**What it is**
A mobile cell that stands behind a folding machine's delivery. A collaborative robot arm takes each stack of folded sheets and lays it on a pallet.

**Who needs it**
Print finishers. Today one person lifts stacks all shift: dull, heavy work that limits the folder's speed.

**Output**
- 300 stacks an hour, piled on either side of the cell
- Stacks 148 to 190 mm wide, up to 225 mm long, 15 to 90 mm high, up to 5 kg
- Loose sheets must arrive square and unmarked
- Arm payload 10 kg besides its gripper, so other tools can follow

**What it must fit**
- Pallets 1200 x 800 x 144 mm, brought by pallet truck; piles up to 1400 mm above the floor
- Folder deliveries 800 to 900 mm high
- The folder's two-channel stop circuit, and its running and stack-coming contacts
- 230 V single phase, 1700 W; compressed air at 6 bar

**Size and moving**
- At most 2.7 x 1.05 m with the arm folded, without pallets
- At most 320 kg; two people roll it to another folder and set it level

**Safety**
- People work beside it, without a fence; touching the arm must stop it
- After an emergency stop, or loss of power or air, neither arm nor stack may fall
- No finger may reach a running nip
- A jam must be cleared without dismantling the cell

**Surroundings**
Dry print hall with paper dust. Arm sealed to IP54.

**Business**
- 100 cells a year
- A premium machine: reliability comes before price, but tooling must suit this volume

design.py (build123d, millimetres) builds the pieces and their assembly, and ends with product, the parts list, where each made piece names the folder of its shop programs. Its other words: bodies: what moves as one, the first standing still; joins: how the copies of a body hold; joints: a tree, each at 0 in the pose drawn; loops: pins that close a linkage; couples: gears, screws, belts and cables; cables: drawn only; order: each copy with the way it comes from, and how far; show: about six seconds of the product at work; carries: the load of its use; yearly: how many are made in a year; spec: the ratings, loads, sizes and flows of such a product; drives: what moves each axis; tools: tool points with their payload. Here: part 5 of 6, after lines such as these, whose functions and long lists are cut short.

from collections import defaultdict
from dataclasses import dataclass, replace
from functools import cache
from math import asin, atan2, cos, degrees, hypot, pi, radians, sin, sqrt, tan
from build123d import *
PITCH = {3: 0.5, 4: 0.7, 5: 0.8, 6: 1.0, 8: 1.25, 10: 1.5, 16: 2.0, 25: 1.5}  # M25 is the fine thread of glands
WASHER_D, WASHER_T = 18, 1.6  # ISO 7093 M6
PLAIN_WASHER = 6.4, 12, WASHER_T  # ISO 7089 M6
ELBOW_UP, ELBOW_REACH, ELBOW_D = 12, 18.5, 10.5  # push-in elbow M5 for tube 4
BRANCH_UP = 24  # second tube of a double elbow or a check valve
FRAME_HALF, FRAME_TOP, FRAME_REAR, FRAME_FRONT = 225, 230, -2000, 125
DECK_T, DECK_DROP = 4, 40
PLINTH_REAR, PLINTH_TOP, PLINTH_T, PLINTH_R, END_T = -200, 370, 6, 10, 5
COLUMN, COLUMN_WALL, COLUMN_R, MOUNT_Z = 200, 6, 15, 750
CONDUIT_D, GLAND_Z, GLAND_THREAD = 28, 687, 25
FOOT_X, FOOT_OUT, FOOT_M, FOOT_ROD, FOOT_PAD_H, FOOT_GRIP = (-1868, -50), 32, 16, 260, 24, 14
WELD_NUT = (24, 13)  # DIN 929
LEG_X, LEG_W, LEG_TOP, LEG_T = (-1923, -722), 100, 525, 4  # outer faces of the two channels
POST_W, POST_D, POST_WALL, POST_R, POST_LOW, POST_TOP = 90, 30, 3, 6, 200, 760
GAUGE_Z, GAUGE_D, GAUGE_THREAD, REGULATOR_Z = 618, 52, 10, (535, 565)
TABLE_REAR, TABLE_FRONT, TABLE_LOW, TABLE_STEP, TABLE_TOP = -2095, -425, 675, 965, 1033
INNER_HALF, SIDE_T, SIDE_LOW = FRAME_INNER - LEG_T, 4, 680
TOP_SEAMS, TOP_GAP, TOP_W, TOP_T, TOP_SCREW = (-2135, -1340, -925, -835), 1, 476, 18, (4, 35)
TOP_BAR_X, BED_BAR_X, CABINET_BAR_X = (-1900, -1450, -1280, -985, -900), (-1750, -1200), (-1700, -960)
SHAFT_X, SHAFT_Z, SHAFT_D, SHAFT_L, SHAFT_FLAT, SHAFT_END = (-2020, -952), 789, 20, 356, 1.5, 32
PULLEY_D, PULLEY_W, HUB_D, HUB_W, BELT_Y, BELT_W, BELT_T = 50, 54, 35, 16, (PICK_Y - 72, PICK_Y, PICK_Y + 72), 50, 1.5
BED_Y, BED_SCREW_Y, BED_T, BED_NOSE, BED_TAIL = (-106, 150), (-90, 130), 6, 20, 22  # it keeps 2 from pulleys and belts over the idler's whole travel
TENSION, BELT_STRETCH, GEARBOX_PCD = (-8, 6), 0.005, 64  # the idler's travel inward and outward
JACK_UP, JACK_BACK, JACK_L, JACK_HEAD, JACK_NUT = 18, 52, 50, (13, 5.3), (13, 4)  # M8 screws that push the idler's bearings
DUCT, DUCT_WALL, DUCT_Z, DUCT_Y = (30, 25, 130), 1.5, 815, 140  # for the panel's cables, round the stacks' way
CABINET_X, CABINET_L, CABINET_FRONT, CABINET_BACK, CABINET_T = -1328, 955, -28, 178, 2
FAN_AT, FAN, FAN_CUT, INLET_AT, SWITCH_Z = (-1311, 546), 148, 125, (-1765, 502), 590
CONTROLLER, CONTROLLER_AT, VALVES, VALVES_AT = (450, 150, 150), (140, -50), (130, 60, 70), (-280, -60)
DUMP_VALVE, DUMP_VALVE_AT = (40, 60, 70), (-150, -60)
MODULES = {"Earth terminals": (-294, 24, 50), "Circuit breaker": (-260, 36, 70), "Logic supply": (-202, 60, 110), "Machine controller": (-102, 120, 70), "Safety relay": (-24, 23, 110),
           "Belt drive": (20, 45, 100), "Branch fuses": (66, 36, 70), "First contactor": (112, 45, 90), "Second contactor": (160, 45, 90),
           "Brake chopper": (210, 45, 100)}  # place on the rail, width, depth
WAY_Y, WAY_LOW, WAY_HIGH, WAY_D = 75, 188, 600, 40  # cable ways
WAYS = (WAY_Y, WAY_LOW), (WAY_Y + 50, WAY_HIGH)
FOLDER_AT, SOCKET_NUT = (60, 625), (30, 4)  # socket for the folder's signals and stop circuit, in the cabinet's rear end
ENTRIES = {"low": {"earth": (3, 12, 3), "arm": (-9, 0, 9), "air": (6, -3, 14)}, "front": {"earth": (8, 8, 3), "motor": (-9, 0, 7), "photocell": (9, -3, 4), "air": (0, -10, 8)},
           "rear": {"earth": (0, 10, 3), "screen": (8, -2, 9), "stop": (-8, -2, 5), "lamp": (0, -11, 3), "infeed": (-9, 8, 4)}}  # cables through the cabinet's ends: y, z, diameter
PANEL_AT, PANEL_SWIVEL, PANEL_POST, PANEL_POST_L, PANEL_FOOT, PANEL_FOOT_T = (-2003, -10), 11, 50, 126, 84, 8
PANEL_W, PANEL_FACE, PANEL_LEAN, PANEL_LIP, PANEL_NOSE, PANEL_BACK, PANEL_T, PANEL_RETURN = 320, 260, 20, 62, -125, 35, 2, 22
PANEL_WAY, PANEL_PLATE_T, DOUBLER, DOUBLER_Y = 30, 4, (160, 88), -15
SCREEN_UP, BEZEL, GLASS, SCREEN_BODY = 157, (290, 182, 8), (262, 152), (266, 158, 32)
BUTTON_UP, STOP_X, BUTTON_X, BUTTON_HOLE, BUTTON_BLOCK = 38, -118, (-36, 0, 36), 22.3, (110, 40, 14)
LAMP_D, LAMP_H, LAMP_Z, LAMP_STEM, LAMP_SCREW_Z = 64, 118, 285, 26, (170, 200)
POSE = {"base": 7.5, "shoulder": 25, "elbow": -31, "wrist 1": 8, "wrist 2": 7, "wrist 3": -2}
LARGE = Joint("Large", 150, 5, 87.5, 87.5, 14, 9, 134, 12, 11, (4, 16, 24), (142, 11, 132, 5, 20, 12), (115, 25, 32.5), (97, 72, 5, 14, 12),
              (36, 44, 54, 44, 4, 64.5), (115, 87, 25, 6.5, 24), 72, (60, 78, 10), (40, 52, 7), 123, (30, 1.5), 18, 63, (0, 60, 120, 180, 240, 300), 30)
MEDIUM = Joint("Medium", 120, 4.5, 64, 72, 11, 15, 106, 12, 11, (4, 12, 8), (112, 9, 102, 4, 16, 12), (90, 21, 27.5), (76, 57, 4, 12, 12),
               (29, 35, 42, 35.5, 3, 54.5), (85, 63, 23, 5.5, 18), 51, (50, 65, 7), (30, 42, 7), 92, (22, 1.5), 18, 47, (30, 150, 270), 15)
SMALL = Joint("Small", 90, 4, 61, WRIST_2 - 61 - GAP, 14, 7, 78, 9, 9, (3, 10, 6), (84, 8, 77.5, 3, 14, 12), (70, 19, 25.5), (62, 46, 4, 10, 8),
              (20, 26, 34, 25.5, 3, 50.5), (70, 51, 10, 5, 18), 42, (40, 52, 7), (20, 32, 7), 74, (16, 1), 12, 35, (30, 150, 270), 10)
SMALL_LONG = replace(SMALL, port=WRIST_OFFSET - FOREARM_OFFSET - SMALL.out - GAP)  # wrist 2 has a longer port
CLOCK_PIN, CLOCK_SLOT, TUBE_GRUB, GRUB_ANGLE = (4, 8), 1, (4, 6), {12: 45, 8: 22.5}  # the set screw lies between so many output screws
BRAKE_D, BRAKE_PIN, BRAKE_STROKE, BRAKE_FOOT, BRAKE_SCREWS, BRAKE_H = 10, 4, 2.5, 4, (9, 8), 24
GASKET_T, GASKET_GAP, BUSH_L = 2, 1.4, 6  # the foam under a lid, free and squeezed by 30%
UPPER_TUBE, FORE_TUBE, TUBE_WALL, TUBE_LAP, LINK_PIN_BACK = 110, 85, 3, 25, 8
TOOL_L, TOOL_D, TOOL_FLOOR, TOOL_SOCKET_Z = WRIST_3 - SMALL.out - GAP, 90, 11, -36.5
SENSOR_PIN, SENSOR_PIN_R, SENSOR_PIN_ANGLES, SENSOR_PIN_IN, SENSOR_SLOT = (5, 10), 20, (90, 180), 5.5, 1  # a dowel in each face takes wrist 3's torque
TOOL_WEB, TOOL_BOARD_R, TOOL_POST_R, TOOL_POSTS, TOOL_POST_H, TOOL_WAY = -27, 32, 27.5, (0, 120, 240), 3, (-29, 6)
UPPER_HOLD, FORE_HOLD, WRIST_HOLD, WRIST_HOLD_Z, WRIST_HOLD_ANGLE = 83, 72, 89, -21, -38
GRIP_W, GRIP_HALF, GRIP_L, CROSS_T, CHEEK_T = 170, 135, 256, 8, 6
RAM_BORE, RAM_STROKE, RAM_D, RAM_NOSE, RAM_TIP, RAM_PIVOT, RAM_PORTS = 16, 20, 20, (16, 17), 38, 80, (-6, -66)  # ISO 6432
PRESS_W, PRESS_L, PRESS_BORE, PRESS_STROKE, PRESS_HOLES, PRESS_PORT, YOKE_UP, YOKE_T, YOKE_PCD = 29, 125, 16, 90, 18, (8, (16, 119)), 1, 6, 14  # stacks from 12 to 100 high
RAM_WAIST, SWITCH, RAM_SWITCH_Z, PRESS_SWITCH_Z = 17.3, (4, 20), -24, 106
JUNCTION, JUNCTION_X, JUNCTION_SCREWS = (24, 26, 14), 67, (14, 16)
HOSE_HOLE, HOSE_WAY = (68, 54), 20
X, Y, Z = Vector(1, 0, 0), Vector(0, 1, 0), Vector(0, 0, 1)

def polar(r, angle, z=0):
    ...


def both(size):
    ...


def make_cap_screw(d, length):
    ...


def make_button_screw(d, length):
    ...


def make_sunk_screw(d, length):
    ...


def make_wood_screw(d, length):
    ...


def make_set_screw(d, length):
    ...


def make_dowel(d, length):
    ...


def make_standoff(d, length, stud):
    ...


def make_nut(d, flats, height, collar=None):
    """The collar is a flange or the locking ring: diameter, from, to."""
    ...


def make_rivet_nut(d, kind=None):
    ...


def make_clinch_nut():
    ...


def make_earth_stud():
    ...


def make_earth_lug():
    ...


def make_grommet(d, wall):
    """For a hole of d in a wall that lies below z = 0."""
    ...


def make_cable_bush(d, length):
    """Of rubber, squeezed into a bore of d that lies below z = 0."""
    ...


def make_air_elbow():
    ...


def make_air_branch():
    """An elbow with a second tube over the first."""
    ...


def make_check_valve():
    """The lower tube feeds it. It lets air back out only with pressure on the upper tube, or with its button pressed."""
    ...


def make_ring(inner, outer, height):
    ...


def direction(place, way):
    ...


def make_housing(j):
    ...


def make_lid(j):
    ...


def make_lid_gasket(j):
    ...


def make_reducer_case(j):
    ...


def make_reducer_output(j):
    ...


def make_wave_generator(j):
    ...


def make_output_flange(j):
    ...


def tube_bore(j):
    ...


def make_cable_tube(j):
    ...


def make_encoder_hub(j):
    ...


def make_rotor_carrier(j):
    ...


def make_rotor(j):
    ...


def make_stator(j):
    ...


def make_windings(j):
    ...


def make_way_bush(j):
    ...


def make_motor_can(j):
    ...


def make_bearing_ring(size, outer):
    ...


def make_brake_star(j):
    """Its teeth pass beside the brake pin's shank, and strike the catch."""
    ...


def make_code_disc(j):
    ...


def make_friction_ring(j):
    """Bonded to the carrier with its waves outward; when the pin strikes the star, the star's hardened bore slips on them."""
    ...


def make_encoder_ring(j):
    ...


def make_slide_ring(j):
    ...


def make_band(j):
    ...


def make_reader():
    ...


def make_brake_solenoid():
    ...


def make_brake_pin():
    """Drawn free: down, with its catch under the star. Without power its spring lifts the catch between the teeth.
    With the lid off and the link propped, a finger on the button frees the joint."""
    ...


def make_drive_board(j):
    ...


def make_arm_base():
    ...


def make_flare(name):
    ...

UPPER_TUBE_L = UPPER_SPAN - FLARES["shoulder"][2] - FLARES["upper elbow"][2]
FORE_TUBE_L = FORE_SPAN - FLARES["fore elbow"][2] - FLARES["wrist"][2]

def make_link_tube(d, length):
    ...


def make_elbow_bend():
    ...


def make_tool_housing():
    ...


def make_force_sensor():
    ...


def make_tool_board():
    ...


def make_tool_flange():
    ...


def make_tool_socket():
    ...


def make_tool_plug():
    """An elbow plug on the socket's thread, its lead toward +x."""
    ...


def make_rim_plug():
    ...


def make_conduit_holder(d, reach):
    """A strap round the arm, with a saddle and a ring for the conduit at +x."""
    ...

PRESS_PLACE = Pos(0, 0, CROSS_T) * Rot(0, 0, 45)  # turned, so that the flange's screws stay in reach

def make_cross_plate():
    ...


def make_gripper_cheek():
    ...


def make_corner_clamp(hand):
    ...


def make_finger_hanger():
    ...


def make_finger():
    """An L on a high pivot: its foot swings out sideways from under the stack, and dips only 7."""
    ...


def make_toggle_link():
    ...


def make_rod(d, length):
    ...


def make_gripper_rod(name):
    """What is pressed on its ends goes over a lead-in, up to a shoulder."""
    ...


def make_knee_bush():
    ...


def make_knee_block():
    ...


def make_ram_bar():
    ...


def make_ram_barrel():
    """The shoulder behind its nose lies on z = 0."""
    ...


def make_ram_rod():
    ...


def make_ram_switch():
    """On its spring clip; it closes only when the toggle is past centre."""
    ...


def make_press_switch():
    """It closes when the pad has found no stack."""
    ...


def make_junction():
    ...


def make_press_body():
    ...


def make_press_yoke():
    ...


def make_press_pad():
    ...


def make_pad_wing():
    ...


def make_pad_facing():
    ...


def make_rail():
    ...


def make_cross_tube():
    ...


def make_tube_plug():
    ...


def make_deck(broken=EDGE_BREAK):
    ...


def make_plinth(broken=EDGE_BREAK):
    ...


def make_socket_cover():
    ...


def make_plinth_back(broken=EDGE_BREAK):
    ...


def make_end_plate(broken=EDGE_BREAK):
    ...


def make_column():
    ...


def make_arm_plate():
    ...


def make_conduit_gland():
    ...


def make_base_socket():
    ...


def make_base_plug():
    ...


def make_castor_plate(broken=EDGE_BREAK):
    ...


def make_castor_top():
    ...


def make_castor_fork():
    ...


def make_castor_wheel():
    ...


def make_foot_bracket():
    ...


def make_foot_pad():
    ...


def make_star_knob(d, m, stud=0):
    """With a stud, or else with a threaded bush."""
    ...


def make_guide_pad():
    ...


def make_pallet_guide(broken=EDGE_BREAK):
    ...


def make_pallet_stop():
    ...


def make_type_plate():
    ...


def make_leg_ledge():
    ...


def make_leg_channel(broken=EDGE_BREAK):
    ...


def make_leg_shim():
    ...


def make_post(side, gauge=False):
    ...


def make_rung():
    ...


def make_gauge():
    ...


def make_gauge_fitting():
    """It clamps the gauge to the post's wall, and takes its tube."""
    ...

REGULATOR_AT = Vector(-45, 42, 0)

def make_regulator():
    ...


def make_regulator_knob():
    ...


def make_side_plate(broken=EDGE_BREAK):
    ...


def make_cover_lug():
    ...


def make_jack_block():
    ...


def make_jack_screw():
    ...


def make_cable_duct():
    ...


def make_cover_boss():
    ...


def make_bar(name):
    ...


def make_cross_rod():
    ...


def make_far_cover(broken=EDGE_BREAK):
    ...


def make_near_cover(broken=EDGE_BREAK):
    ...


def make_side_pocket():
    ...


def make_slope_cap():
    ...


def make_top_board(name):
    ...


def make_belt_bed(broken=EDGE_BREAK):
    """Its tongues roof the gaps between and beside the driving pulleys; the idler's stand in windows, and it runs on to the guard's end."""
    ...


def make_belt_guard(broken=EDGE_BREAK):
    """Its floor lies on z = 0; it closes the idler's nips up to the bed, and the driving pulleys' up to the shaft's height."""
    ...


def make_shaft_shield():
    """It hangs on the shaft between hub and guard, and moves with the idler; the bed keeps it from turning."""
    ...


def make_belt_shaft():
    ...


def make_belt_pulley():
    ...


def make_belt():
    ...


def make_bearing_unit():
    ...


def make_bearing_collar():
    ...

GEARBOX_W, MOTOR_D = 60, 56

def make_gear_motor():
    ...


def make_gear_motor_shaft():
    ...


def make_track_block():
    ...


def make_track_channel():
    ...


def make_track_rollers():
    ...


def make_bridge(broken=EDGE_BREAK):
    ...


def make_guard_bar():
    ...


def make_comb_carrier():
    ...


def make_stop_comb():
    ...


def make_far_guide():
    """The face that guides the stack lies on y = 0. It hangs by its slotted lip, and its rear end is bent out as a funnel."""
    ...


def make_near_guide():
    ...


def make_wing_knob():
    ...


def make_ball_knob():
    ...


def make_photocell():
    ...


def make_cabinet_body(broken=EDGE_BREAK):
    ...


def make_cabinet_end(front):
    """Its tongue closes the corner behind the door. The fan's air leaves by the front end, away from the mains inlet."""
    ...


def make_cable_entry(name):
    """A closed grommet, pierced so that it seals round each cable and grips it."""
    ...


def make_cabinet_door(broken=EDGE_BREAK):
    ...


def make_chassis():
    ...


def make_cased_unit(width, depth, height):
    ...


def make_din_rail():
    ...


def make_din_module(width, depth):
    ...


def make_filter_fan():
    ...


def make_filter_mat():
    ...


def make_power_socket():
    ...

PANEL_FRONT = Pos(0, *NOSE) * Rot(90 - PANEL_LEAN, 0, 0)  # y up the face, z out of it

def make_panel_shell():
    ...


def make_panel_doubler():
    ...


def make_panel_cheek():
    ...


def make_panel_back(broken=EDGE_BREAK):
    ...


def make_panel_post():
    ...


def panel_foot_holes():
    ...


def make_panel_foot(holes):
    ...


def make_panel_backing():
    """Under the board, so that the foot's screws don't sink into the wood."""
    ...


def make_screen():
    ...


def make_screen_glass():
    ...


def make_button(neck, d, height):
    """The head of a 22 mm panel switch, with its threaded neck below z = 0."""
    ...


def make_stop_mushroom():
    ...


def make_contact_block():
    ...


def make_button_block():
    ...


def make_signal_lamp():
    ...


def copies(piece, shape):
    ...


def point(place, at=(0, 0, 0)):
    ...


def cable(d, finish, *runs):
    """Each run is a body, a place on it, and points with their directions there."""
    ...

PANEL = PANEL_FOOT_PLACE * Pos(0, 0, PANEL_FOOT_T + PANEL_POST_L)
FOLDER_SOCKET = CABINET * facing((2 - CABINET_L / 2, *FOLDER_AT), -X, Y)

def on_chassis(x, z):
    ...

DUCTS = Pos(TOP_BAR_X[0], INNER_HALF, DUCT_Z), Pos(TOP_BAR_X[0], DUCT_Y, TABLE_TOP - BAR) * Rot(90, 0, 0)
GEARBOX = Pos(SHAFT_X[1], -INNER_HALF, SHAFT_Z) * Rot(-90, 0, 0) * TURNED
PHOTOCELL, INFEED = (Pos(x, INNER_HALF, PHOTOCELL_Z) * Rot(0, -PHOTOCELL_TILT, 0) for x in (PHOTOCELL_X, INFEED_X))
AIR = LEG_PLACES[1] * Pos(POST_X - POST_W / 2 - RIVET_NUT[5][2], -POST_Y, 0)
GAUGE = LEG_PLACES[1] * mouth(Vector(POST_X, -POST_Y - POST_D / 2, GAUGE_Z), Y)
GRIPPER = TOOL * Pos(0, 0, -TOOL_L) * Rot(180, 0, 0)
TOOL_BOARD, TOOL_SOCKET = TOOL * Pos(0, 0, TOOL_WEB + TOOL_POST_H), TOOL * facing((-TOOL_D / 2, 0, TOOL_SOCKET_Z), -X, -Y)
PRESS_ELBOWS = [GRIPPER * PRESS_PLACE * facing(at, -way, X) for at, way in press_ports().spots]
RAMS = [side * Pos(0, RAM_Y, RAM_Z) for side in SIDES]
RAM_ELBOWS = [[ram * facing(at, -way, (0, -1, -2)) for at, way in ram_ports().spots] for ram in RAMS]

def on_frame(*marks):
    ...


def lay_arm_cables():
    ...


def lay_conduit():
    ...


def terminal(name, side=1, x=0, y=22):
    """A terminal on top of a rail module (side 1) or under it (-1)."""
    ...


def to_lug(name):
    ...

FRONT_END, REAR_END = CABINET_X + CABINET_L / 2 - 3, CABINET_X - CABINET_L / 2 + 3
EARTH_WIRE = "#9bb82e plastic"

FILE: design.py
def entry(way, name, heading=X):
    """Where a cable passes one of the cabinet's grommets."""
    (y, z), (u, v, _) = WAYS[way != "low"], ENTRIES[way][name]
    return (REAR_END if way == "rear" else FRONT_END, y + u, z + v), heading


def under_deck(name):
    """From the cabinet to the plinth, with a bow that pays out when the table is set higher."""
    y, z, _ = ENTRIES["low"][name]
    return [entry("low", name), ((LEG_X[1], WAY_Y + y, WAY_LOW + z), X), ((-600, y - 20, WAY_LOW + z), (1, -1.4, 0)), ((-500, y - 110, WAY_LOW + z), X),
            ((-400, y - 20, WAY_LOW + z), (1, 1.4, 0)), ((PLINTH_REAR, WAY_Y + y, FRAME_TOP - DECK_DROP - 14 + z), X)]


def up_the_post(name, x, y):
    """From the cabinet's rear up the far wall and along under the top, in the ducts, clear of the stacks; x and y are its place in the bundle."""
    ducts = [(Vector(point(place, (x, y - DUCT[1] / 2, z))), direction(place, Z)) for place in DUCTS for z in (0, DUCT[2])]
    (u, v, w), _ = entry("rear", name)
    return [entry("rear", name, -X), ((u - 18, v + 8, w + 45), (0, 0.25, 1)), ((u - 16, INNER_HALF - 22 + y, POST_TOP - 15 + x), Z), ((u - 55, INNER_HALF - 14 + y, POST_TOP + 30 + x), (-1, 0, 0.3)),
            *ducts, ((TOP_BAR_X[0] - 50, PANEL_AT[1] - 22 - x, TABLE_TOP - 48 + y), (-1, 0, -0.2))]


def into_panel(x, y):
    return "frame", PANEL, [((x, y, -PANEL_POST_L - 38), Z), ((x, y, 14), Z)]


def lay_mains():
    inlet, switch = Vector(INLET_AT[0], CABINET_FRONT + 18, INLET_AT[1]), Vector(INLET_AT[0], CABINET_FRONT + CABINET_T + 40, SWITCH_Z)
    controller = lambda x: point(on_chassis(*CONTROLLER_AT), (x, 130, CONTROLLER[2] / 2))
    cable(7, "black rubber", on_frame((inlet + Z * 15, Y), ((inlet.X, 65, 550), Z), (switch - X * 7, -Y)))
    cable(7, "black rubber", on_frame((switch + X * 7, Y), ((-1680, 70, 590), X), (terminal("Circuit breaker"), -Z)))
    cable(6, "black rubber", on_frame((terminal("Circuit breaker", -1, 9), -Z), (terminal("Circuit breaker", -1, 29) - Z * 26, X), (terminal("Logic supply", -1, -9), Z)))
    cable(7, "black rubber", on_frame((terminal("Circuit breaker", -1, -9, 38), -Z), ((-1540, 100, 330), (1, 1, 0)), ((-1420, 135, 385), X), (controller(-190), -Z)))
    earth_at = lambda side, x, y: (terminal("Earth terminals", side, x, y), side * Z)
    wire = lambda *runs: cable(3, EARTH_WIRE, *runs)
    wire(on_frame(earth_at(1, -8, 12), ((-1700, 40, 490), -X), (inlet - Z * 15, -Y)))
    wire(on_frame(earth_at(1, 0, 12)), to_lug("cabinet"))
    wire(on_frame(earth_at(1, -8, 28), ((-1620, 90, 490), Y)), to_lug("door"))
    wire(on_frame(earth_at(-1, 8, 12), (terminal("Earth terminals", -1, 55, 8) - Z * 38, X), (terminal("Logic supply", -1, 12, 10), Z)))
    wire(on_frame(earth_at(-1, 0, 28), ((-1550, 120, 322), (1, 1, 0)), ((-1400, 152, 400), X), (controller(-165), -Z)))
    wire(on_frame(earth_at(-1, -8, 28), ((-1560, 156, 310), X), ((-960, 160, 200), X), entry("low", "earth"), ((-790, 70, 190), (1, -0.4, 0)), ((-748, 30, 215), (0.4, -0.3, 1))), to_lug("frame"))
    wire(on_frame(earth_at(1, 8, 28), ((-1450, 140, 610), X), entry("front", "earth"), ((-828, 100, 660), (0, -0.6, 1)), ((-900, -120, 718), (-1, -0.6, 0))), to_lug("table"))
    wire(on_frame(earth_at(1, 0, 28), ((-1680, 110, 600), -X), *up_the_post("earth", 8, 5)), into_panel(7, 0), to_lug("panel"))

def lay_controls():
    hop = lambda a, b, finish, d=4, rise=22: cable(d, finish, on_frame((a, Z), ((a + b) / 2 + Z * rise, b - a), (b, -Z)))
    hop(terminal("Logic supply", 1, 0, 68), terminal("Branch fuses", 1, -10, 42), "red plastic", 6, 26)
    hop(terminal("Machine controller", 1, -50, 14), terminal("Branch fuses", 1, -12, 24), "red plastic", 4, 16)
    hop(terminal("Safety relay", 1, 0, 60), terminal("Branch fuses", 1, 0, 30), "red plastic", 3, 40)
    belts = [terminal("Branch fuses", 1, 12, 42), *[terminal(name, 1, x, 42) for name in ("First contactor", "Second contactor") for x in both(14)], terminal("Belt drive", 1, 0, 62)]
    for a, b, rise in zip(belts[::2], belts[1::2], (18, 18, 55)):
        hop(a, b, "red plastic", 5, rise)
    for name, y in (("First contactor", 66), ("Second contactor", 73)):  # coils and mirror contacts
        hop(terminal("Safety relay", 1, 0, y), terminal(name, 1, 0, 28), "yellow plastic", 4, y - 26)
    hop(terminal("Machine controller", 1, 50, 14), terminal("Safety relay", 1, -6, 14), "grey plastic")
    hop(terminal("Safety relay", 1, 6, 14), terminal("Belt drive", 1, -10, 14), "yellow plastic")
    hop(terminal("Machine controller", 1, 36, 28), terminal("Belt drive", 1, 8, 28), "grey plastic", 4, 24)
    controller = lambda x: point(on_chassis(*CONTROLLER_AT), (x, 130, CONTROLLER[2] / 2))
    cable(7, "red plastic", on_frame((controller(-60), Z), (terminal("First contactor", 1, -24, 100) + Z * 22, (0.3, -1, 0)), (terminal("First contactor", 1, -12, 56), -Z)))
    hop(terminal("First contactor", 1, 4, 56), terminal("Second contactor", 1, -6, 56), "red plastic", 7, 24)
    hop(terminal("Second contactor", 1, 10, 56), terminal("Brake chopper", 1, -10, 56), "red plastic", 7, 24)
    cable(7, "red plastic", on_frame((terminal("Brake chopper", 1, 10, 56), Z), (terminal("Brake chopper", 1, 24, 100) + Z * 22, (0.3, 1, 0)), (controller(110), -Z)))
    dump = lambda x, z: point(on_chassis(*DUMP_VALVE_AT), (x, DUMP_VALVE[1], z))
    cable(4, "yellow plastic", on_frame((terminal("Safety relay", -1, 0, 60), -Z), ((-1370, 75, 357), -X), ((-1425, 85, 330), (-0.3, 0, -1)), (dump(8, 22), -Y)))
    cable(5, "yellow plastic", on_frame((terminal("Safety relay", 1, 5, 44), Z), ((-1260, 100, 520), X), (controller(-20), -Z)))
    cable(5, "grey plastic", on_frame((terminal("Machine controller", 1, 20, 42), Z), ((-1365, 100, 530), Y), (controller(-140), -Z)))
    cable(4, "grey plastic", on_frame((terminal("Machine controller", -1, -50), -Z), ((-1480, 80, 300), (-1, 1, -0.6)), (point(on_chassis(*VALVES_AT), (45, VALVES[1], 20)), -Y)))
    cable(3, "black rubber", on_frame((terminal("Machine controller", 1, -10, 14), Z), ((FAN_AT[0] - FAN_CUT / 2 + 2, 10, FAN_AT[1]), X)))
    cable(7, "black rubber", on_frame((terminal("Belt drive", 1, 14, 48), Z), ((-1100, 112, 590), X), entry("front", "motor"), ((-826, 80, 665), (0, -0.8, 1)), ((-900, -10, 722), (-1, -0.3, 0)),
                                      ((-1140, -45, 720), (-1, -0.1, 0)), ((-1212, -55, 650), -Z), ((-1132, -55, 570), X), ((-1056, -58, 618), (0.4, -0.1, 1)), ((-1055, -135, 735), (-0.2, -0.3, 1)),
                                      ((-1070, -151, 880), Z), (point(GEARBOX, (42 + 28, 140, GEARBOX_W / 2)), X)))
    cable(4, "yellow plastic", on_frame((terminal("Machine controller", 1, 4, 42), Z), ((-1200, 130, WAY_HIGH), X), entry("front", "photocell"), ((-760, 135, 640), (1, 0.1, 0.6)),
                                        ((-600, 172, 700), (1, 0.1, 0.5)), ((-495, 173, 820), Z)), ("frame", PHOTOCELL, [((0, -8, -17), Z)]))
    cable(4, "yellow plastic", on_frame((terminal("Machine controller", 1, -25, 26), Z), ((-1480, 60, 530), (-1, 0.6, 0.6)), ((-1660, 112, 612), -X), entry("rear", "infeed", -X), ((-1828, 108, 650), Z),
                                        ((-1795, 135, 705), (0.6, 0.6, 0.8)), ((-1780, 172, 790), Z)), ("frame", INFEED, [((0, -8, -17), Z)]))
    pins = lambda x: ("frame", FOLDER_SOCKET, [((x, 0, -12), -Z)])
    cable(7, "yellow plastic", pins(4), on_frame(((-1480, 72, 628), X), ((-1345, 56, 540), (0.3, -0.1, -1)), (terminal("Safety relay", 1, -6, 53), -Z)))
    cable(6, "grey plastic", pins(-4), on_frame(((-1560, 52, 612), (1, 0, -0.3)), (terminal("Machine controller", 1, -52, 42), -Z)))
    face = lambda at, way: ("frame", PANEL * PANEL_FRONT, [(at, way)])
    cable(9, "grey plastic", on_frame((terminal("Machine controller", 1, -25, 42), Z), ((-1600, 132, WAY_HIGH), -X), *up_the_post("screen", 0, 4)), into_panel(-2, 5), face((0, SCREEN_UP - SCREEN_BODY[1] / 2, -20), Y))
    cable(5, "yellow plastic", on_frame((terminal("Safety relay", 1, -5, 44), Z), ((-1450, 112, 570), -X), *up_the_post("stop", -5, -5)), into_panel(-3, -6), face((STOP_X, BUTTON_UP, -PANEL_T - 40), Z))
    for x in BUTTON_X:
        cable(3, "grey plastic", face((x + 12, SCREEN_UP - 60, -SCREEN_BODY[2]), -Z), face((x + 8, BUTTON_UP + 8, -PANEL_T - 40), Z))
    cable(3, "black rubber", on_frame((terminal("Machine controller", 1, -38, 42), Z), ((-1600, 125, 585), -X), *up_the_post("lamp", 5, -5)), into_panel(5, -7),
          ("frame", PANEL, [((0, 5, 150), Z), ((0, PANEL_BACK + PANEL_T + 1, sum(LAMP_SCREW_Z) / 2), Y)]))
    cable(9, "black rubber", on_frame((point(on_chassis(*CONTROLLER_AT), (CONTROLLER[0] / 2, 72, -60)), X), *under_deck("arm"), ((-9, 0, PLINTH_TOP - 20), Z), ((0, 0, MOUNT_Z - 60), Z), ((0, 0, MOUNT_Z - 12), Z)))


def lay_air():
    valves, outlet = point(on_chassis(*VALVES_AT), (30, 30, -VALVES[2] / 2)), lambda z: (point(AIR, REGULATOR_AT + Vector(0, 21, REGULATOR_Z[0] + z)), Y)
    cable(8, "blue plastic", on_frame(outlet(-20), ((FRONT_END + 22, -50, 520), (0.3, 1, 0)), ((FRONT_END + 50, 80, 570), (0, 1, 0.3)), entry("front", "air", -X), ((-1050, 162, 480), -X),
                                      ((-1400, 160, 370), (-1, -0.1, -0.6)), (point(on_chassis(*DUMP_VALVE_AT), (8, DUMP_VALVE[1], -12)), -Y)))
    cable(8, "blue plastic", on_frame((point(on_chassis(*DUMP_VALVE_AT), (-9, DUMP_VALVE[1], -12)), Y), ((-1505, 100, 258), -X), (point(on_chassis(*VALVES_AT), (30, VALVES[1], 0)), -Y)))
    cable(4, "blue plastic", on_frame(outlet(0), ((-800, -70, 580), (1, 0, 0.8))), ("frame", GAUGE, [((0, 0, -POST_WALL - POST_D), Z)]))
    cable(14, "blue plastic", on_frame((valves, -Z), ((valves[0] + 70, 50, WAY_LOW - 8), X), ((FRONT_END - 90, WAY_Y + 6, WAY_LOW - 4), X), *under_deck("air"),
                                       ((8, 0, PLINTH_TOP - 20), Z), ((20, 0, GLAND_Z - 90), Z), ((COLUMN / 2 - 10, 0, GLAND_Z), X)))  # the six tubes in one sleeve
    bows = [[], [], *[[((55, 92, z), (-1, 0.3, 0.2))] for z in (50, 24)], *[[((70, -20, z), -Y), ((20, -70, z), -X)] for z in (46, 30)]]
    bodies = [body for body in ("tool", "side 1", "side 2") for _ in range(2)]
    for angle, bow, body, elbow in zip((180, 240, 60, 120, 0, 300), bows, bodies, (*PRESS_ELBOWS, *RAM_ELBOWS[0], *RAM_ELBOWS[1])):
        at = Vector(HOSE_HOLE) + polar(4.3, angle)
        cable(4, "black plastic", ("tool", GRIPPER, [(at - Z * 14, Z), (at + Z * CROSS_T, Z), *bow]), (body, elbow, [((ELBOW_REACH, 0, ELBOW_UP), -X)]))
    valve, branch = PRESS_ELBOWS  # the pilot tube
    cable(4, "black plastic", ("tool", branch, [((ELBOW_REACH, 0, BRANCH_UP), X), ((ELBOW_REACH + 22, 28, BRANCH_UP), Y)]),
          ("tool", valve, [((ELBOW_REACH + 22, -28, BRANCH_UP), Y), ((ELBOW_REACH, 0, BRANCH_UP), -X)]))


def lay_switches():
    junction = lambda *marks: ("tool", GRIPPER * Pos(JUNCTION_X, 0, CROSS_T), marks)
    lead = (-RAM_WAIST / 2 - 3, 0, RAM_SWITCH_Z - SWITCH[1] / 2)
    for k, (ram, side) in enumerate(zip(RAMS, (1, -1)), 1):
        cable(2.5, "black rubber", (f"side {k}", ram, [(lead, -Z)]), ("tool", GRIPPER, [((-14 * side, 70 * side, 70), (0, -side, -0.4)), ((40, 30 * side, 60), (1, -side, -0.3))]),
              junction(((0, 6 * side, JUNCTION[2]), -Z)))
    cable(2.5, "black rubber", ("tool", GRIPPER * PRESS_PLACE, [((0, 1.5 - PRESS_W / 2, PRESS_SWITCH_Z - SWITCH[1] / 2), -Z), ((0, -PRESS_W / 2 - 8, 70), (0, -0.5, -1))]),
          junction(((-6, 0, JUNCTION[2]), -Z)))
    cable(4, "black rubber", ("tool", TOOL_SOCKET, [((12, 0, 17), X)]), ("tool", GRIPPER, [((-35, 62, -18), (1, 0.5, 0)), ((0, 70, 4), Z), ((30, 52, 18), (1, -1, 0))]),
          junction(((-4, JUNCTION[1] / 2, 7), -Y)))


lay_arm_cables()
lay_conduit()
lay_mains()
lay_controls()
lay_air()
lay_switches()
SHAFTING, STAR_STEEL = "stainless steel 420", "steel C45"
STEEL, STRONG, SHEET, STAINLESS, ALUMINIUM, CASTING = "mild steel S235", "structural steel S355", "steel DC01", "stainless steel 304", "aluminium 6061-T6", "aluminium A356"
WHITE, DARK, BLUE, BRIGHT, BLACK, RED = "#dfe3e6 paint", "#4b4d50 paint", "#8fbccb plastic", "aluminium", "#3a3a38 paint", "#a81c2c paint"
CASTOR = "low swivel castor 125 x 37, polyurethane, 150 high, plate 100 x 85, 200 kg"
REGULATOR = "air filter regulator G1/4, 6 bar, with bracket"
BEARING_UNIT = "oval flange bearing unit UCFL204, shaft 20"
GEAR_MOTOR = "worm gear motor 24 V 120 W, 115 rpm, 8 N m, hollow shaft 20"
BELT_L = (2 * (SHAFT_X[1] - SHAFT_X[0]) + pi * PULLEY_D) / (1 + BELT_STRETCH)
TRACK = "mini roller track 28 x 22, rollers 24"
STOP = "emergency stop button 22 mm, 40 mm head, twist release"
SCREEN = "touchscreen panel 12 inch, 24 V 15 W"
FILTER_FAN = "filter fan 24 V 4 W, 148 x 148"
SOLENOID = f"spring-applied pin brake solenoid 48 V 3 W, stroke {BRAKE_STROKE}, with catch and push-to-release button"
CONTACTOR = "contactor with mirror contact, coil 24 V, three poles of 35 A at 48 V DC, with rail clip"
RAM = "round air cylinder 16 x 20, ISO 6432, magnetic piston, 121 N at 6 bar"
PRESS = "guided compact air cylinder 16 x 90, magnetic piston, 121 N at 6 bar"
REDUCER = {j.name: f"strain wave reducer, hollow unit {size} with crossed roller bearing and lip seals, 100 to 1, {average} N m average, {peak} N m peak"
           for j, size, average, peak in ((LARGE, 32, 216, 333), (MEDIUM, 25, 108, 157), (SMALL, 20, 49, 82))}
MOTOR = {j.name: f"frameless torque motor {j.stator[0]} x {j.stator[2]}, bore {j.rotor_bore}, {torque} N m, 48 V, {rpm} rpm"
         for j, torque, rpm in ((LARGE, 4.3, 2000), (MEDIUM, 2.4, 3000), (SMALL, 0.75, 3500))}
REAR_BEARING = {j.name: "thin section bearing {} x {} x {}, radial".format(*j.bearing) for j in (LARGE, MEDIUM, SMALL)}
STEADY = {j.name: "thin section bearing {} x {} x {}, radial, shielded".format(*j.steady) for j in (LARGE, MEDIUM, SMALL)}
STANDARDS = {"Cap": "ISO4762", "Button": "ISO7380", "Countersunk": "ISO10642", "Set": "ISO4026"}
BRIGHT_SCREWS = {"Button": {"finish": "zinc steel"}}


def made(folder, material, finish, **more):
    return {"folder": folder, "material": material, "finish": finish, **more}


def bought(name, material=None, finish=None, grams=None, **more):
    return {"bought": name} | {key: value for key, value in (("material", material), ("finish", finish), ("grams", grams)) if value} | more


def threads(holes):
    return [{"male": False, "d": holes.d, "pitch": PITCH[holes.d], "from": list(at), "to": list(at + way * holes.depth)} for at, way in holes.spots]


def stud(d, length, top=0, pitch=None):
    return {"male": True, "d": d, "pitch": pitch or PITCH[d], "from": [0, 0, top], "to": [0, 0, top - length]}


def bore_thread(d, low, length, pitch=None):
    return [stud(d, length, low + length, pitch) | {"male": False}]


def standoff_threads(d, length, male):
    return [stud(d, male), *bore_thread(d, length - 2.2 * d, 2.2 * d)]


def reach(angles, seconds, more=()):
    return {"move": dict(zip(POSE, angles)) | dict(more), "seconds": seconds}


FORMAT = dict.fromkeys(("width 1", "width 2", "wing 1", "wing 2", "near guide", "far guide"), -10)
OPEN, SHUT = ({"grip 1": stroke, "grip 2": stroke, "hold down": press} for stroke, press in ((-RAM_STROKE, 0), (0, PRESS_STROKE / 2)))
OVER, NEAR, PICK = ((6, *angles, -6.3, -11.5) for angles in ((70.6, -67.9, 75.8), (66.9, -82.5, 57.5), (57.5, -92.6, 38)))
CLEAR, RAISED = ((5.8, *angles, -6.3, -11.3) for angles in ((56.6, -91.3, 38.4), (65.7, -81.4, 57.5)))  # 12 back from the comb, whose carrier stands 6 out over the stack
HIGH, LOW, LAY = ((70, *angles, -7, -75.5) for angles in ((44.7, -81.2, 39.4), (14.2, -82, 8.1), (-9.4, -70.2, -3.6)))  # at the last, the stack is 13 over a pallet of 144


if __name__ == "__main__":
    assembly = Compound(children=[
        *copies("Rail", make_rail()),  # Rail
        *copies("Cross tube", make_cross_tube()),  # Cross tube
        *copies("Deck", make_deck()),  # Deck
        *copies("Plinth", make_plinth()),  # Plinth
        *copies("Plinth back", make_plinth_back()),  # Plinth back
        *copies("End plate", make_end_plate()),  # End plate
        *copies("Column", make_column()),  # Column
        *copies("Arm plate", make_arm_plate()),  # Arm plate
        *copies("Castor plate", make_castor_plate()),  # Castor plate
        *copies("Foot bracket", make_foot_bracket()),  # Foot bracket
        *copies("Guide pad", make_guide_pad()),  # Guide pad
        *copies("Leg channel", make_leg_channel()),  # Leg channel
        *copies("Left post", make_post(-1)),  # Left post
        *copies("Right post", make_post(1)),  # Right post
        *copies("Gauge post", make_post(-1, True)),  # Gauge post
        *copies("Rung", make_rung()),  # Rung
        *copies("Leg shim", make_leg_shim()),  # Leg shim
        *copies("Leg ledge", make_leg_ledge()),  # Leg ledge
        *copies("Type plate", make_type_plate()),  # Type plate
        *copies("Side plate", make_side_plate()),  # Side plate
        *copies("Cover lug", make_cover_lug()),  # Cover lug
        *copies("Cover boss", make_cover_boss()),  # Cover boss
        *copies("Jack block", make_jack_block()),  # Jack block
        *copies("Bed bar", make_bar("bed")),  # Bed bar
        *copies("Cabinet bar", make_bar("cabinet")),  # Cabinet bar
        *copies("Top bar", make_bar("top")),  # Top bar
        *copies("Rest bar", make_bar("rest")),  # Rest bar
        *copies("Front bar", make_bar("front")),  # Front bar
        *copies("Bridge bar", make_bar("bridge")),  # Bridge bar
        *copies("Panel post", make_panel_post()),  # Panel post
        *copies("Panel foot", make_panel_foot(panel_foot_holes())),  # Panel foot
        *copies("Panel backing", make_panel_backing()),  # Panel backing
        *copies("Panel doubler", make_panel_doubler()),  # Panel doubler
        *copies("Pallet guide", make_pallet_guide()),  # Pallet guide
        *copies("Pallet stop", make_pallet_stop()),  # Pallet stop
        *copies("Near cover", make_near_cover()),  # Near cover
        *copies("Far cover", make_far_cover()),  # Far cover
        *copies("Side pocket", make_side_pocket()),  # Side pocket
        *copies("Slope cap", make_slope_cap()),  # Slope cap
        *copies("Bridge", make_bridge()),  # Bridge
        *copies("Belt guard", make_belt_guard()),  # Belt guard
        *copies("Cabinet body", make_cabinet_body()),  # Cabinet body
        *copies("Cabinet end", make_cabinet_end(True)),  # Cabinet end
        *copies("Cabinet rear end", make_cabinet_end(False)),  # Cabinet rear end
        *copies("Cabinet door", make_cabinet_door()),  # Cabinet door
        *copies("Chassis", make_chassis()),  # Chassis
        *copies("Panel shell", make_panel_shell()),  # Panel shell
        *copies("Panel cheek", make_panel_cheek()),  # Panel cheek
        *copies("Panel back", make_panel_back()),  # Panel back
        *copies("Rear top", make_top_board("rear")),  # Rear top
        *copies("Middle top", make_top_board("middle")),  # Middle top
        *copies("Front top", make_top_board("front")),  # Front top
        *copies("Cross rod", make_cross_rod()),  # Cross rod
        *copies("Guard bar", make_guard_bar()),  # Guard bar
        *copies("Belt shaft", make_belt_shaft()),  # Belt shaft
        *copies("Stop comb", make_stop_comb()),  # Stop comb
        *copies("Comb carrier", make_comb_carrier()),  # Comb carrier
        *copies("Near side guide", make_near_guide()),  # Near side guide
        *copies("Far side guide", make_far_guide()),  # Far side guide
        *copies("Belt bed", make_belt_bed()),  # Belt bed
        *copies("Belt pulley", make_belt_pulley()),  # Belt pulley
        *copies("Shaft shield", make_shaft_shield()),  # Shaft shield
        *copies("Track block", make_track_block()),  # Track block
        *copies("Tube plug", make_tube_plug()),  # Tube plug
        *copies("Socket cover", make_socket_cover()),  # Socket cover
        *copies("Conduit gland", make_conduit_gland()),  # Conduit gland
        *copies("Castor top", make_castor_top()),  # Castor top
        *copies("Castor fork", make_castor_fork()),  # Castor fork
        *copies("Castor wheel", make_castor_wheel()),  # Castor wheel
        *copies("Foot spindle", make_rod(FOOT_M, FOOT_ROD)),  # Foot spindle
        *copies("Foot pad", make_foot_pad()),  # Foot pad
        *copies("Foot knob", make_star_knob(63, FOOT_M)),  # Foot knob
        *copies("Track knob", make_star_knob(28, 6, 12)),  # Track knob
        *copies("Comb knob", make_wing_knob()),  # Comb knob
        *copies("Ball knob", make_ball_knob()),  # Ball knob
        *copies("Weld nut", make_nut(FOOT_M, *WELD_NUT)),  # Weld nut
        *copies("Rivet nut M5", make_rivet_nut(5)),  # Rivet nut M5
        *copies("Rivet nut M8", make_rivet_nut(8)),  # Rivet nut M8
        *copies("Small head rivet nut", make_rivet_nut(8, "small")),  # Small head rivet nut
        *copies("Clinch nut", make_clinch_nut()),  # Clinch nut
        *copies("Base socket", make_base_socket()),  # Base socket
        *copies("Base plug", make_base_plug()),  # Base plug
        *copies("Folder socket", make_base_socket()),  # Folder socket
        *copies("Socket nut", make_nut(GLAND_THREAD, *SOCKET_NUT)),  # Socket nut
        *copies("Bridging plug", make_base_plug()),  # Bridging plug
        *copies("Wide washer", make_ring(6.4, WASHER_D, WASHER_T)),  # Wide washer
        *copies("Earth stud", make_earth_stud()),  # Earth stud
        *copies("Earth lug", make_earth_lug()),  # Earth lug
        *copies("Earth nut", make_nut(5, 8, 5, (11.8, 0, 1))),  # Earth nut
        *copies("Pressure gauge", make_gauge()),  # Pressure gauge
        *copies("Gauge fitting", make_gauge_fitting()),  # Gauge fitting
        *copies("Filter regulator", make_regulator()),  # Filter regulator
        *copies("Regulator knob", make_regulator_knob()),  # Regulator knob
        *copies("Belt", make_belt()),  # Belt
        *copies("Flange bearing", make_bearing_unit()),  # Flange bearing
        *copies("Flange bearing ring", make_bearing_collar()),  # Flange bearing ring
        *copies("Cabinet low grommet", make_cable_entry("low")),  # Cabinet low grommet
        *copies("Cabinet front grommet", make_cable_entry("front")),  # Cabinet front grommet
        *copies("Cabinet rear grommet", make_cable_entry("rear")),  # Cabinet rear grommet
        *copies("Leg grommet", make_grommet(WAY_D, LEG_T)),  # Leg grommet
        *copies("Plinth grommet", make_grommet(WAY_D, PLINTH_T)),  # Plinth grommet
        *copies("Panel grommet", make_grommet(PANEL_WAY, PANEL_T + PANEL_PLATE_T)),  # Panel grommet
        *copies("Hose grommet", make_grommet(HOSE_WAY, CROSS_T)),  # Hose grommet
        *copies("Post bush", make_cable_bush(PANEL_WAY, PANEL_PLATE_T + TOP_T + PANEL_FOOT_T)),  # Post bush
        *copies("Cable duct", make_cable_duct()),  # Cable duct
        *copies("Gear motor", make_gear_motor()),  # Gear motor
        *copies("Gear motor shaft", make_gear_motor_shaft()),  # Gear motor shaft
        *copies("Track channel", make_track_channel()),  # Track channel
        *copies("Track rollers", make_track_rollers()),  # Track rollers
        *copies("Photocell", make_photocell()),  # Photocell
        *copies("Arm controller", make_cased_unit(*CONTROLLER)),  # Arm controller
        *copies("Valve block", make_cased_unit(*VALVES)),  # Valve block
        *copies("Dump valve", make_cased_unit(*DUMP_VALVE)),  # Dump valve
        *copies("DIN rail", make_din_rail()),  # DIN rail
        *copies("Earth terminals", make_din_module(*MODULES["Earth terminals"][1:])),  # Earth terminals
        *copies("Circuit breaker", make_din_module(*MODULES["Circuit breaker"][1:])),  # Circuit breaker
        *copies("Logic supply", make_din_module(*MODULES["Logic supply"][1:])),  # Logic supply
        *copies("Machine controller", make_din_module(*MODULES["Machine controller"][1:])),  # Machine controller
        *copies("Safety relay", make_din_module(*MODULES["Safety relay"][1:])),  # Safety relay
        *copies("Belt drive", make_din_module(*MODULES["Belt drive"][1:])),  # Belt drive
        *copies("Branch fuses", make_din_module(*MODULES["Branch fuses"][1:])),  # Branch fuses
        *copies("First contactor", make_din_module(*MODULES["First contactor"][1:])),  # First contactor
        *copies("Second contactor", make_din_module(*MODULES["Second contactor"][1:])),  # Second contactor
        *copies("Brake chopper", make_din_module(*MODULES["Brake chopper"][1:])),  # Brake chopper
        *copies("Filter mat", make_filter_mat()),  # Filter mat
        *copies("Filter fan", make_filter_fan()),  # Filter fan
        *copies("Power socket", make_power_socket()),  # Power socket
        *copies("Main switch", make_button(14, 28, 10)),  # Main switch
        *copies("Push button", make_button(28, 29, 8)),  # Push button
        *copies("Stop button", make_button(14, 36, 24)),  # Stop button
        *copies("Stop mushroom", make_stop_mushroom()),  # Stop mushroom
        *copies("Contact block", make_contact_block()),  # Contact block
        *copies("Button block", make_button_block()),  # Button block
        *copies("Touchscreen", make_screen()),  # Touchscreen
        *copies("Touchscreen glass", make_screen_glass()),  # Touchscreen glass
        *copies("Signal lamp", make_signal_lamp()),  # Signal lamp
        *copies("Arm base", make_arm_base()),  # Arm base
        *copies("Large housing", make_housing(LARGE)),  # Large housing
        *copies("Medium housing", make_housing(MEDIUM)),  # Medium housing
        *copies("Small housing", make_housing(SMALL)),  # Small housing
        *copies("Wrist 2 housing", make_housing(SMALL_LONG)),  # Wrist 2 housing
        *copies("Elbow bend", make_elbow_bend()),  # Elbow bend
        *copies("Shoulder ring", make_flare("shoulder")),  # Shoulder ring
        *copies("Upper elbow ring", make_flare("upper elbow")),  # Upper elbow ring
        *copies("Fore elbow ring", make_flare("fore elbow")),  # Fore elbow ring
        *copies("Wrist ring", make_flare("wrist")),  # Wrist ring
        *copies("Upper arm tube", make_link_tube(UPPER_TUBE, UPPER_TUBE_L)),  # Upper arm tube
        *copies("Forearm tube", make_link_tube(FORE_TUBE, FORE_TUBE_L)),  # Forearm tube
        *copies("Tool flange", make_tool_flange()),  # Tool flange
        *copies("Tool housing", make_tool_housing()),  # Tool housing
        *copies("Tool board", make_tool_board()),  # Tool board
        *copies("Large lid", make_lid(LARGE)),  # Large lid
        *copies("Large output flange", make_output_flange(LARGE)),  # Large output flange
        *copies("Large motor can", make_motor_can(LARGE)),  # Large motor can
        *copies("Large rotor carrier", make_rotor_carrier(LARGE)),  # Large rotor carrier
        *copies("Large cable tube", make_cable_tube(LARGE)),  # Large cable tube
        *copies("Large encoder hub", make_encoder_hub(LARGE)),  # Large encoder hub
        *copies("Large brake star", make_brake_star(LARGE)),  # Large brake star
        *copies("Large slide ring", make_slide_ring(LARGE)),  # Large slide ring
        *copies("Large lid gasket", make_lid_gasket(LARGE)),  # Large lid gasket
        *copies("Large way bush", make_way_bush(LARGE)),  # Large way bush
        *copies("Large tube bush", make_cable_bush(tube_bore(LARGE), BUSH_L)),  # Large tube bush
        *copies("Large drive board", make_drive_board(LARGE)),  # Large drive board
        *copies("Large reducer case", make_reducer_case(LARGE)),  # Large reducer case
        *copies("Large reducer output", make_reducer_output(LARGE)),  # Large reducer output
        *copies("Large wave generator", make_wave_generator(LARGE)),  # Large wave generator
        *copies("Large stator", make_stator(LARGE)),  # Large stator
        *copies("Large windings", make_windings(LARGE)),  # Large windings
        *copies("Large rotor", make_rotor(LARGE)),  # Large rotor
        *copies("Large bearing outer ring", make_bearing_ring(LARGE.bearing, True)),  # Large bearing outer ring
        *copies("Large bearing inner ring", make_bearing_ring(LARGE.bearing, False)),  # Large bearing inner ring
        *copies("Large steady outer ring", make_bearing_ring(LARGE.steady, True)),  # Large steady outer ring
        *copies("Large steady inner ring", make_bearing_ring(LARGE.steady, False)),  # Large steady inner ring
        *copies("Large friction ring", make_friction_ring(LARGE)),  # Large friction ring
        *copies("Large code disc", make_code_disc(LARGE)),  # Large code disc
        *copies("Large encoder ring", make_encoder_ring(LARGE)),  # Large encoder ring
        *copies("Large band", make_band(LARGE)),  # Large band
        *copies("Medium lid", make_lid(MEDIUM)),  # Medium lid
        *copies("Medium output flange", make_output_flange(MEDIUM)),  # Medium output flange
        *copies("Medium motor can", make_motor_can(MEDIUM)),  # Medium motor can
        *copies("Medium rotor carrier", make_rotor_carrier(MEDIUM)),  # Medium rotor carrier
        *copies("Medium cable tube", make_cable_tube(MEDIUM)),  # Medium cable tube
        *copies("Medium encoder hub", make_encoder_hub(MEDIUM)),  # Medium encoder hub
        *copies("Medium brake star", make_brake_star(MEDIUM)),  # Medium brake star
        *copies("Medium slide ring", make_slide_ring(MEDIUM)),  # Medium slide ring
        *copies("Medium lid gasket", make_lid_gasket(MEDIUM)),  # Medium lid gasket
        *copies("Medium way bush", make_way_bush(MEDIUM)),  # Medium way bush
        *copies("Medium tube bush", make_cable_bush(tube_bore(MEDIUM), BUSH_L)),  # Medium tube bush
        *copies("Medium drive board", make_drive_board(MEDIUM)),  # Medium drive board
        *copies("Medium reducer case", make_reducer_case(MEDIUM)),  # Medium reducer case
        *copies("Medium reducer output", make_reducer_output(MEDIUM)),  # Medium reducer output
        *copies("Medium wave generator", make_wave_generator(MEDIUM)),  # Medium wave generator
        *copies("Medium stator", make_stator(MEDIUM)),  # Medium stator
        *copies("Medium windings", make_windings(MEDIUM)),  # Medium windings
        *copies("Medium rotor", make_rotor(MEDIUM)),  # Medium rotor
        *copies("Medium bearing outer ring", make_bearing_ring(MEDIUM.bearing, True)),  # Medium bearing outer ring
        *copies("Medium bearing inner ring", make_bearing_ring(MEDIUM.bearing, False)),  # Medium bearing inner ring
        *copies("Medium steady outer ring", make_bearing_ring(MEDIUM.steady, True)),  # Medium steady outer ring
        *copies("Medium steady inner ring", make_bearing_ring(MEDIUM.steady, False)),  # Medium steady inner ring
        *copies("Medium friction ring", make_friction_ring(MEDIUM)),  # Medium friction ring
        *copies("Medium code disc", make_code_disc(MEDIUM)),  # Medium code disc
        *copies("Medium encoder ring", make_encoder_ring(MEDIUM)),  # Medium encoder ring
        *copies("Medium band", make_band(MEDIUM)),  # Medium band
        *copies("Small lid", make_lid(SMALL)),  # Small lid
        *copies("Small output flange", make_output_flange(SMALL)),  # Small output flange
        *copies("Small motor can", make_motor_can(SMALL)),  # Small motor can
        *copies("Small rotor carrier", make_rotor_carrier(SMALL)),  # Small rotor carrier
        *copies("Small cable tube", make_cable_tube(SMALL)),  # Small cable tube
        *copies("Small encoder hub", make_encoder_hub(SMALL)),  # Small encoder hub
        *copies("Small brake star", make_brake_star(SMALL)),  # Small brake star
        *copies("Small slide ring", make_slide_ring(SMALL)),  # Small slide ring
        *copies("Small lid gasket", make_lid_gasket(SMALL)),  # Small lid gasket
        *copies("Small way bush", make_way_bush(SMALL)),  # Small way bush
        *copies("Small tube bush", make_cable_bush(tube_bore(SMALL), BUSH_L)),  # Small tube bush
        *copies("Small drive board", make_drive_board(SMALL)),  # Small drive board
        *copies("Small reducer case", make_reducer_case(SMALL)),  # Small reducer case
        *copies("Small reducer output", make_reducer_output(SMALL)),  # Small reducer output
        *copies("Small wave generator", make_wave_generator(SMALL)),  # Small wave generator
        *copies("Small stator", make_stator(SMALL)),  # Small stator
        *copies("Small windings", make_windings(SMALL)),  # Small windings
        *copies("Small rotor", make_rotor(SMALL)),  # Small rotor
        *copies("Small bearing outer ring", make_bearing_ring(SMALL.bearing, True)),  # Small bearing outer ring
        *copies("Small bearing inner ring", make_bearing_ring(SMALL.bearing, False)),  # Small bearing inner ring
        *copies("Small steady outer ring", make_bearing_ring(SMALL.steady, True)),  # Small steady outer ring

        *copies("Small steady inner ring", make_bearing_ring(SMALL.steady, False)),  # Small steady inner ring
        *copies("Small friction ring", make_friction_ring(SMALL)),  # Small friction ring
        *copies("Small code disc", make_code_disc(SMALL)),  # Small code disc
        *copies("Small encoder ring", make_encoder_ring(SMALL)),  # Small encoder ring
        *copies("Small band", make_band(SMALL)),  # Small band
        *copies("Magnetic reader", make_reader()),  # Magnetic reader
        *copies("Optical reader", make_reader()),  # Optical reader
        *copies("Brake solenoid", make_brake_solenoid()),  # Brake solenoid
        *copies("Brake pin", make_brake_pin()),  # Brake pin
        *copies("Standoff M3x10", make_standoff(3, 10, 5)),  # Standoff M3x10
        *copies("Standoff M3x15", make_standoff(3, 15, 5)),  # Standoff M3x15
        *copies("Standoff M3x30", make_standoff(3, 30, 5)),  # Standoff M3x30
        *copies("Standoff M6x30", make_standoff(6, 30, BED_T)),  # Standoff M6x30
        *copies("Tool socket", make_tool_socket()),  # Tool socket
        *copies("Tool plug", make_tool_plug()),  # Tool plug
        *copies("Force sensor", make_force_sensor()),  # Force sensor
        *copies("Board spacer", make_ring(3.2, 6, TOOL_POST_H)),  # Board spacer
        *copies("Rim plug", make_rim_plug()),  # Rim plug
        *copies("Upper arm holder", make_conduit_holder(UPPER_TUBE, UPPER_HOLD)),  # Upper arm holder
        *copies("Forearm holder", make_conduit_holder(FORE_TUBE, FORE_HOLD)),  # Forearm holder
        *copies("Wrist holder", make_conduit_holder(TOOL_D, WRIST_HOLD)),  # Wrist holder
        *copies("Cross plate", make_cross_plate()),  # Cross plate
        *copies("Gripper cheek", make_gripper_cheek()),  # Gripper cheek
        *copies("Finger hanger", make_finger_hanger()),  # Finger hanger
        *copies("Left clamp", make_corner_clamp(-1)),  # Left clamp
        *copies("Right clamp", make_corner_clamp(1)),  # Right clamp
        *copies("Finger", make_finger()),  # Finger
        *copies("Hold down pad", make_press_pad()),  # Hold down pad
        *copies("Pivot rod", make_gripper_rod("Pivot")),  # Pivot rod
        *copies("Crank rod", make_gripper_rod("Crank")),  # Crank rod
        *copies("Knee rod", make_gripper_rod("Knee")),  # Knee rod
        *copies("Toggle link", make_toggle_link()),  # Toggle link
        *copies("Knee block", make_knee_block()),  # Knee block
        *copies("Ram bar", make_ram_bar()),  # Ram bar
        *copies("Pad wing", make_pad_wing()),  # Pad wing
        *copies("Pad facing", make_pad_facing()),  # Pad facing
        *copies("Knee bush", make_knee_bush()),  # Knee bush
        *copies("Ram barrel", make_ram_barrel()),  # Ram barrel
        *copies("Ram rod", make_ram_rod()),  # Ram rod
        *copies("Ram switch", make_ram_switch()),  # Ram switch
        *copies("Nose nut", make_nut(RAM_NOSE[0], 22, 5)),  # Nose nut
        *copies("Thin nut M6", make_nut(6, 10, 3)),  # Thin nut M6
        *copies("Lock nut M10", make_nut(10, 16, 8.4, (15, 8.4, 11.4))),  # Lock nut M10
        *copies("Jack screw", make_jack_screw()),  # Jack screw
        *copies("Thin nut M8", make_nut(8, *JACK_NUT)),  # Thin nut M8
        *copies("Air elbow", make_air_elbow()),  # Air elbow
        *copies("Air branch", make_air_branch()),  # Air branch
        *copies("Check valve", make_check_valve()),  # Check valve
        *copies("Washer M6", make_ring(*PLAIN_WASHER)),  # Washer M6
        *copies("Hold down cylinder", make_press_body()),  # Hold down cylinder
        *copies("Hold down yoke", make_press_yoke()),  # Hold down yoke
        *copies("Hold down switch", make_press_switch()),  # Hold down switch
        *copies("Switch junction", make_junction()),  # Switch junction
        *copies("Dowel 8x16", make_dowel(8, 16)),  # Dowel 8x16
        *copies("Dowel 6x12", make_dowel(6, 12)),  # Dowel 6x12
        *copies("Dowel 5x10", make_dowel(*SENSOR_PIN)),  # Dowel 5x10
        *copies("Dowel 4x8", make_dowel(*CLOCK_PIN)),  # Dowel 4x8
        *copies("Wood screw 4x35", make_wood_screw(*TOP_SCREW)),  # Wood screw 4x35
        *copies("Button screw M3x6", make_button_screw(3, 6)),  # Button screw M3x6
        *copies("Button screw M3x8", make_button_screw(3, 8)),  # Button screw M3x8
        *copies("Button screw M3x12", make_button_screw(3, 12)),  # Button screw M3x12
        *copies("Button screw M4x8", make_button_screw(4, 8)),  # Button screw M4x8
        *copies("Button screw M4x10", make_button_screw(4, 10)),  # Button screw M4x10
        *copies("Button screw M4x20", make_button_screw(4, 20)),  # Button screw M4x20
        *copies("Button screw M5x8", make_button_screw(5, 8)),  # Button screw M5x8
        *copies("Button screw M5x12", make_button_screw(5, 12)),  # Button screw M5x12
        *copies("Button screw M5x14", make_button_screw(5, 14)),  # Button screw M5x14
        *copies("Button screw M6x10", make_button_screw(6, 10)),  # Button screw M6x10
        *copies("Button screw M6x12", make_button_screw(6, 12)),  # Button screw M6x12
        *copies("Button screw M6x16", make_button_screw(6, 16)),  # Button screw M6x16
        *copies("Button screw M6x30", make_button_screw(6, 30)),  # Button screw M6x30
        *copies("Button screw M8x12", make_button_screw(8, 12)),  # Button screw M8x12
        *copies("Button screw M8x20", make_button_screw(8, 20)),  # Button screw M8x20
        *copies("Button screw M8x30", make_button_screw(8, 30)),  # Button screw M8x30
        *copies("Button screw M10x30", make_button_screw(10, 30)),  # Button screw M10x30
        *copies("Cap screw M3x8", make_cap_screw(3, 8)),  # Cap screw M3x8
        *copies("Cap screw M3x10", make_cap_screw(3, 10)),  # Cap screw M3x10
        *copies("Cap screw M3x14", make_cap_screw(3, 14)),  # Cap screw M3x14
        *copies("Cap screw M3x16", make_cap_screw(3, 16)),  # Cap screw M3x16
        *copies("Cap screw M3x20", make_cap_screw(3, 20)),  # Cap screw M3x20
        *copies("Cap screw M4x10", make_cap_screw(4, 10)),  # Cap screw M4x10
        *copies("Cap screw M4x12", make_cap_screw(4, 12)),  # Cap screw M4x12
        *copies("Cap screw M4x16", make_cap_screw(4, 16)),  # Cap screw M4x16
        *copies("Cap screw M5x14", make_cap_screw(5, 14)),  # Cap screw M5x14
        *copies("Cap screw M5x20", make_cap_screw(5, 20)),  # Cap screw M5x20
        *copies("Cap screw M6x16", make_cap_screw(6, 16)),  # Cap screw M6x16
        *copies("Countersunk screw M3x10", make_sunk_screw(3, 10)),  # Countersunk screw M3x10
        *copies("Countersunk screw M4x10", make_sunk_screw(4, 10)),  # Countersunk screw M4x10
        *copies("Countersunk screw M4x12", make_sunk_screw(4, 12)),  # Countersunk screw M4x12
        *copies("Countersunk screw M4x16", make_sunk_screw(4, 16)),  # Countersunk screw M4x16
        *copies("Countersunk screw M6x16", make_sunk_screw(6, 16)),  # Countersunk screw M6x16
        *copies("Set screw M6x5", make_set_screw(6, 5)),  # Set screw M6x5
        *copies("Set screw M4x6", make_set_screw(*TUBE_GRUB)),  # Set screw M4x6
        *copies("Set screw M6x8", make_set_screw(6, 8)),  # Set screw M6x8
    ])

product = {
    "name": "Cobot stacking cell for a folder delivery",
    "yearly": 100,
    "pieces": {
        "Rail": made("rail", STEEL, WHITE),
        "Cross tube": made("cross_tube", STEEL, WHITE),
        "Deck": made("deck", STEEL, WHITE),
        "Plinth": made("plinth", STEEL, WHITE),
        "Plinth back": made("plinth_back", STEEL, WHITE),
        "End plate": made("end_plate", STEEL, WHITE),
        "Column": made("column", STEEL, WHITE),
        "Arm plate": made("arm_plate", STEEL, WHITE),
        "Castor plate": made("castor_plate", STEEL, WHITE),
        "Foot bracket": made("foot_bracket", STEEL, WHITE),
        "Guide pad": made("guide_pad", STEEL, WHITE),
        "Leg channel": made("leg_channel", STEEL, WHITE),
        "Left post": made("left_post", STEEL, WHITE),
        "Right post": made("right_post", STEEL, WHITE),
        "Gauge post": made("gauge_post", STEEL, WHITE),
        "Rung": made("rung", STEEL, WHITE),
        "Leg shim": made("leg_shim", STAINLESS, "stainless steel"),
        "Leg ledge": made("leg_ledge", SHEET, WHITE),
        "Type plate": made("type_plate", ALUMINIUM, BRIGHT),
        "Side plate": made("side_plate", STEEL, WHITE),
        "Cover lug": made("cover_lug", STEEL, WHITE),
        "Cover boss": made("cover_boss", STEEL, WHITE),
        "Jack block": made("jack_block", STEEL, WHITE),
        "Bed bar": made("bed_bar", STEEL, WHITE),
        "Cabinet bar": made("cabinet_bar", STEEL, WHITE),
        "Top bar": made("top_bar", STEEL, WHITE),
        "Rest bar": made("rest_bar", STEEL, WHITE),
        "Front bar": made("front_bar", STEEL, WHITE),
        "Bridge bar": made("bridge_bar", STEEL, WHITE),
        "Panel post": made("panel_post", STEEL, WHITE),
        "Panel foot": made("panel_foot", STEEL, WHITE),
        "Panel backing": made("panel_backing", STEEL, WHITE),
        "Panel doubler": made("panel_doubler", STEEL, WHITE),
        "Pallet guide": made("pallet_guide", STRONG, WHITE),
        "Pallet stop": made("pallet_stop", STRONG, WHITE),
        "Near cover": made("near_cover", SHEET, WHITE),
        "Far cover": made("far_cover", SHEET, WHITE),
        "Side pocket": made("side_pocket", SHEET, WHITE),
        "Slope cap": made("slope_cap", SHEET, WHITE),
        "Bridge": made("bridge", SHEET, WHITE),
        "Belt guard": made("belt_guard", SHEET, WHITE),
        "Cabinet body": made("cabinet_body", SHEET, WHITE),
        "Cabinet end": made("cabinet_end", SHEET, WHITE),
        "Cabinet rear end": made("cabinet_rear_end", SHEET, WHITE),
        "Cabinet door": made("cabinet_door", SHEET, WHITE),
        "Chassis": made("chassis", SHEET, WHITE),
        "Panel shell": made("panel_shell", SHEET, WHITE),
        "Panel cheek": made("panel_cheek", SHEET, WHITE),
        "Panel back": made("panel_back", SHEET, WHITE),
        "Rear top": made("rear_top", "plywood", "beech"),
        "Middle top": made("middle_top", "plywood", "beech"),
        "Front top": made("front_top", "plywood", "beech"),
        "Cross rod": made("cross_rod", STAINLESS, "stainless steel"),
        "Guard bar": made("guard_bar", STAINLESS, "stainless steel"),
        "Belt shaft": made("belt_shaft", STAINLESS, "stainless steel"),
        "Stop comb": made("stop_comb", STRONG, "zinc steel"),
        "Comb carrier": made("comb_carrier", STRONG, "zinc steel"),
        "Near side guide": made("near_side_guide", STAINLESS, "stainless steel"),
        "Far side guide": made("far_side_guide", STAINLESS, "stainless steel"),
        "Belt bed": made("belt_bed", ALUMINIUM, BRIGHT),
        "Belt pulley": made("belt_pulley", ALUMINIUM, BRIGHT),
        "Shaft shield": made("shaft_shield", "acetal", "black plastic"),
        "Track block": made("track_block", ALUMINIUM, BRIGHT),
        "Tube plug": bought("ribbed tube plug 70 x 40", "HDPE", "light grey plastic", 15),
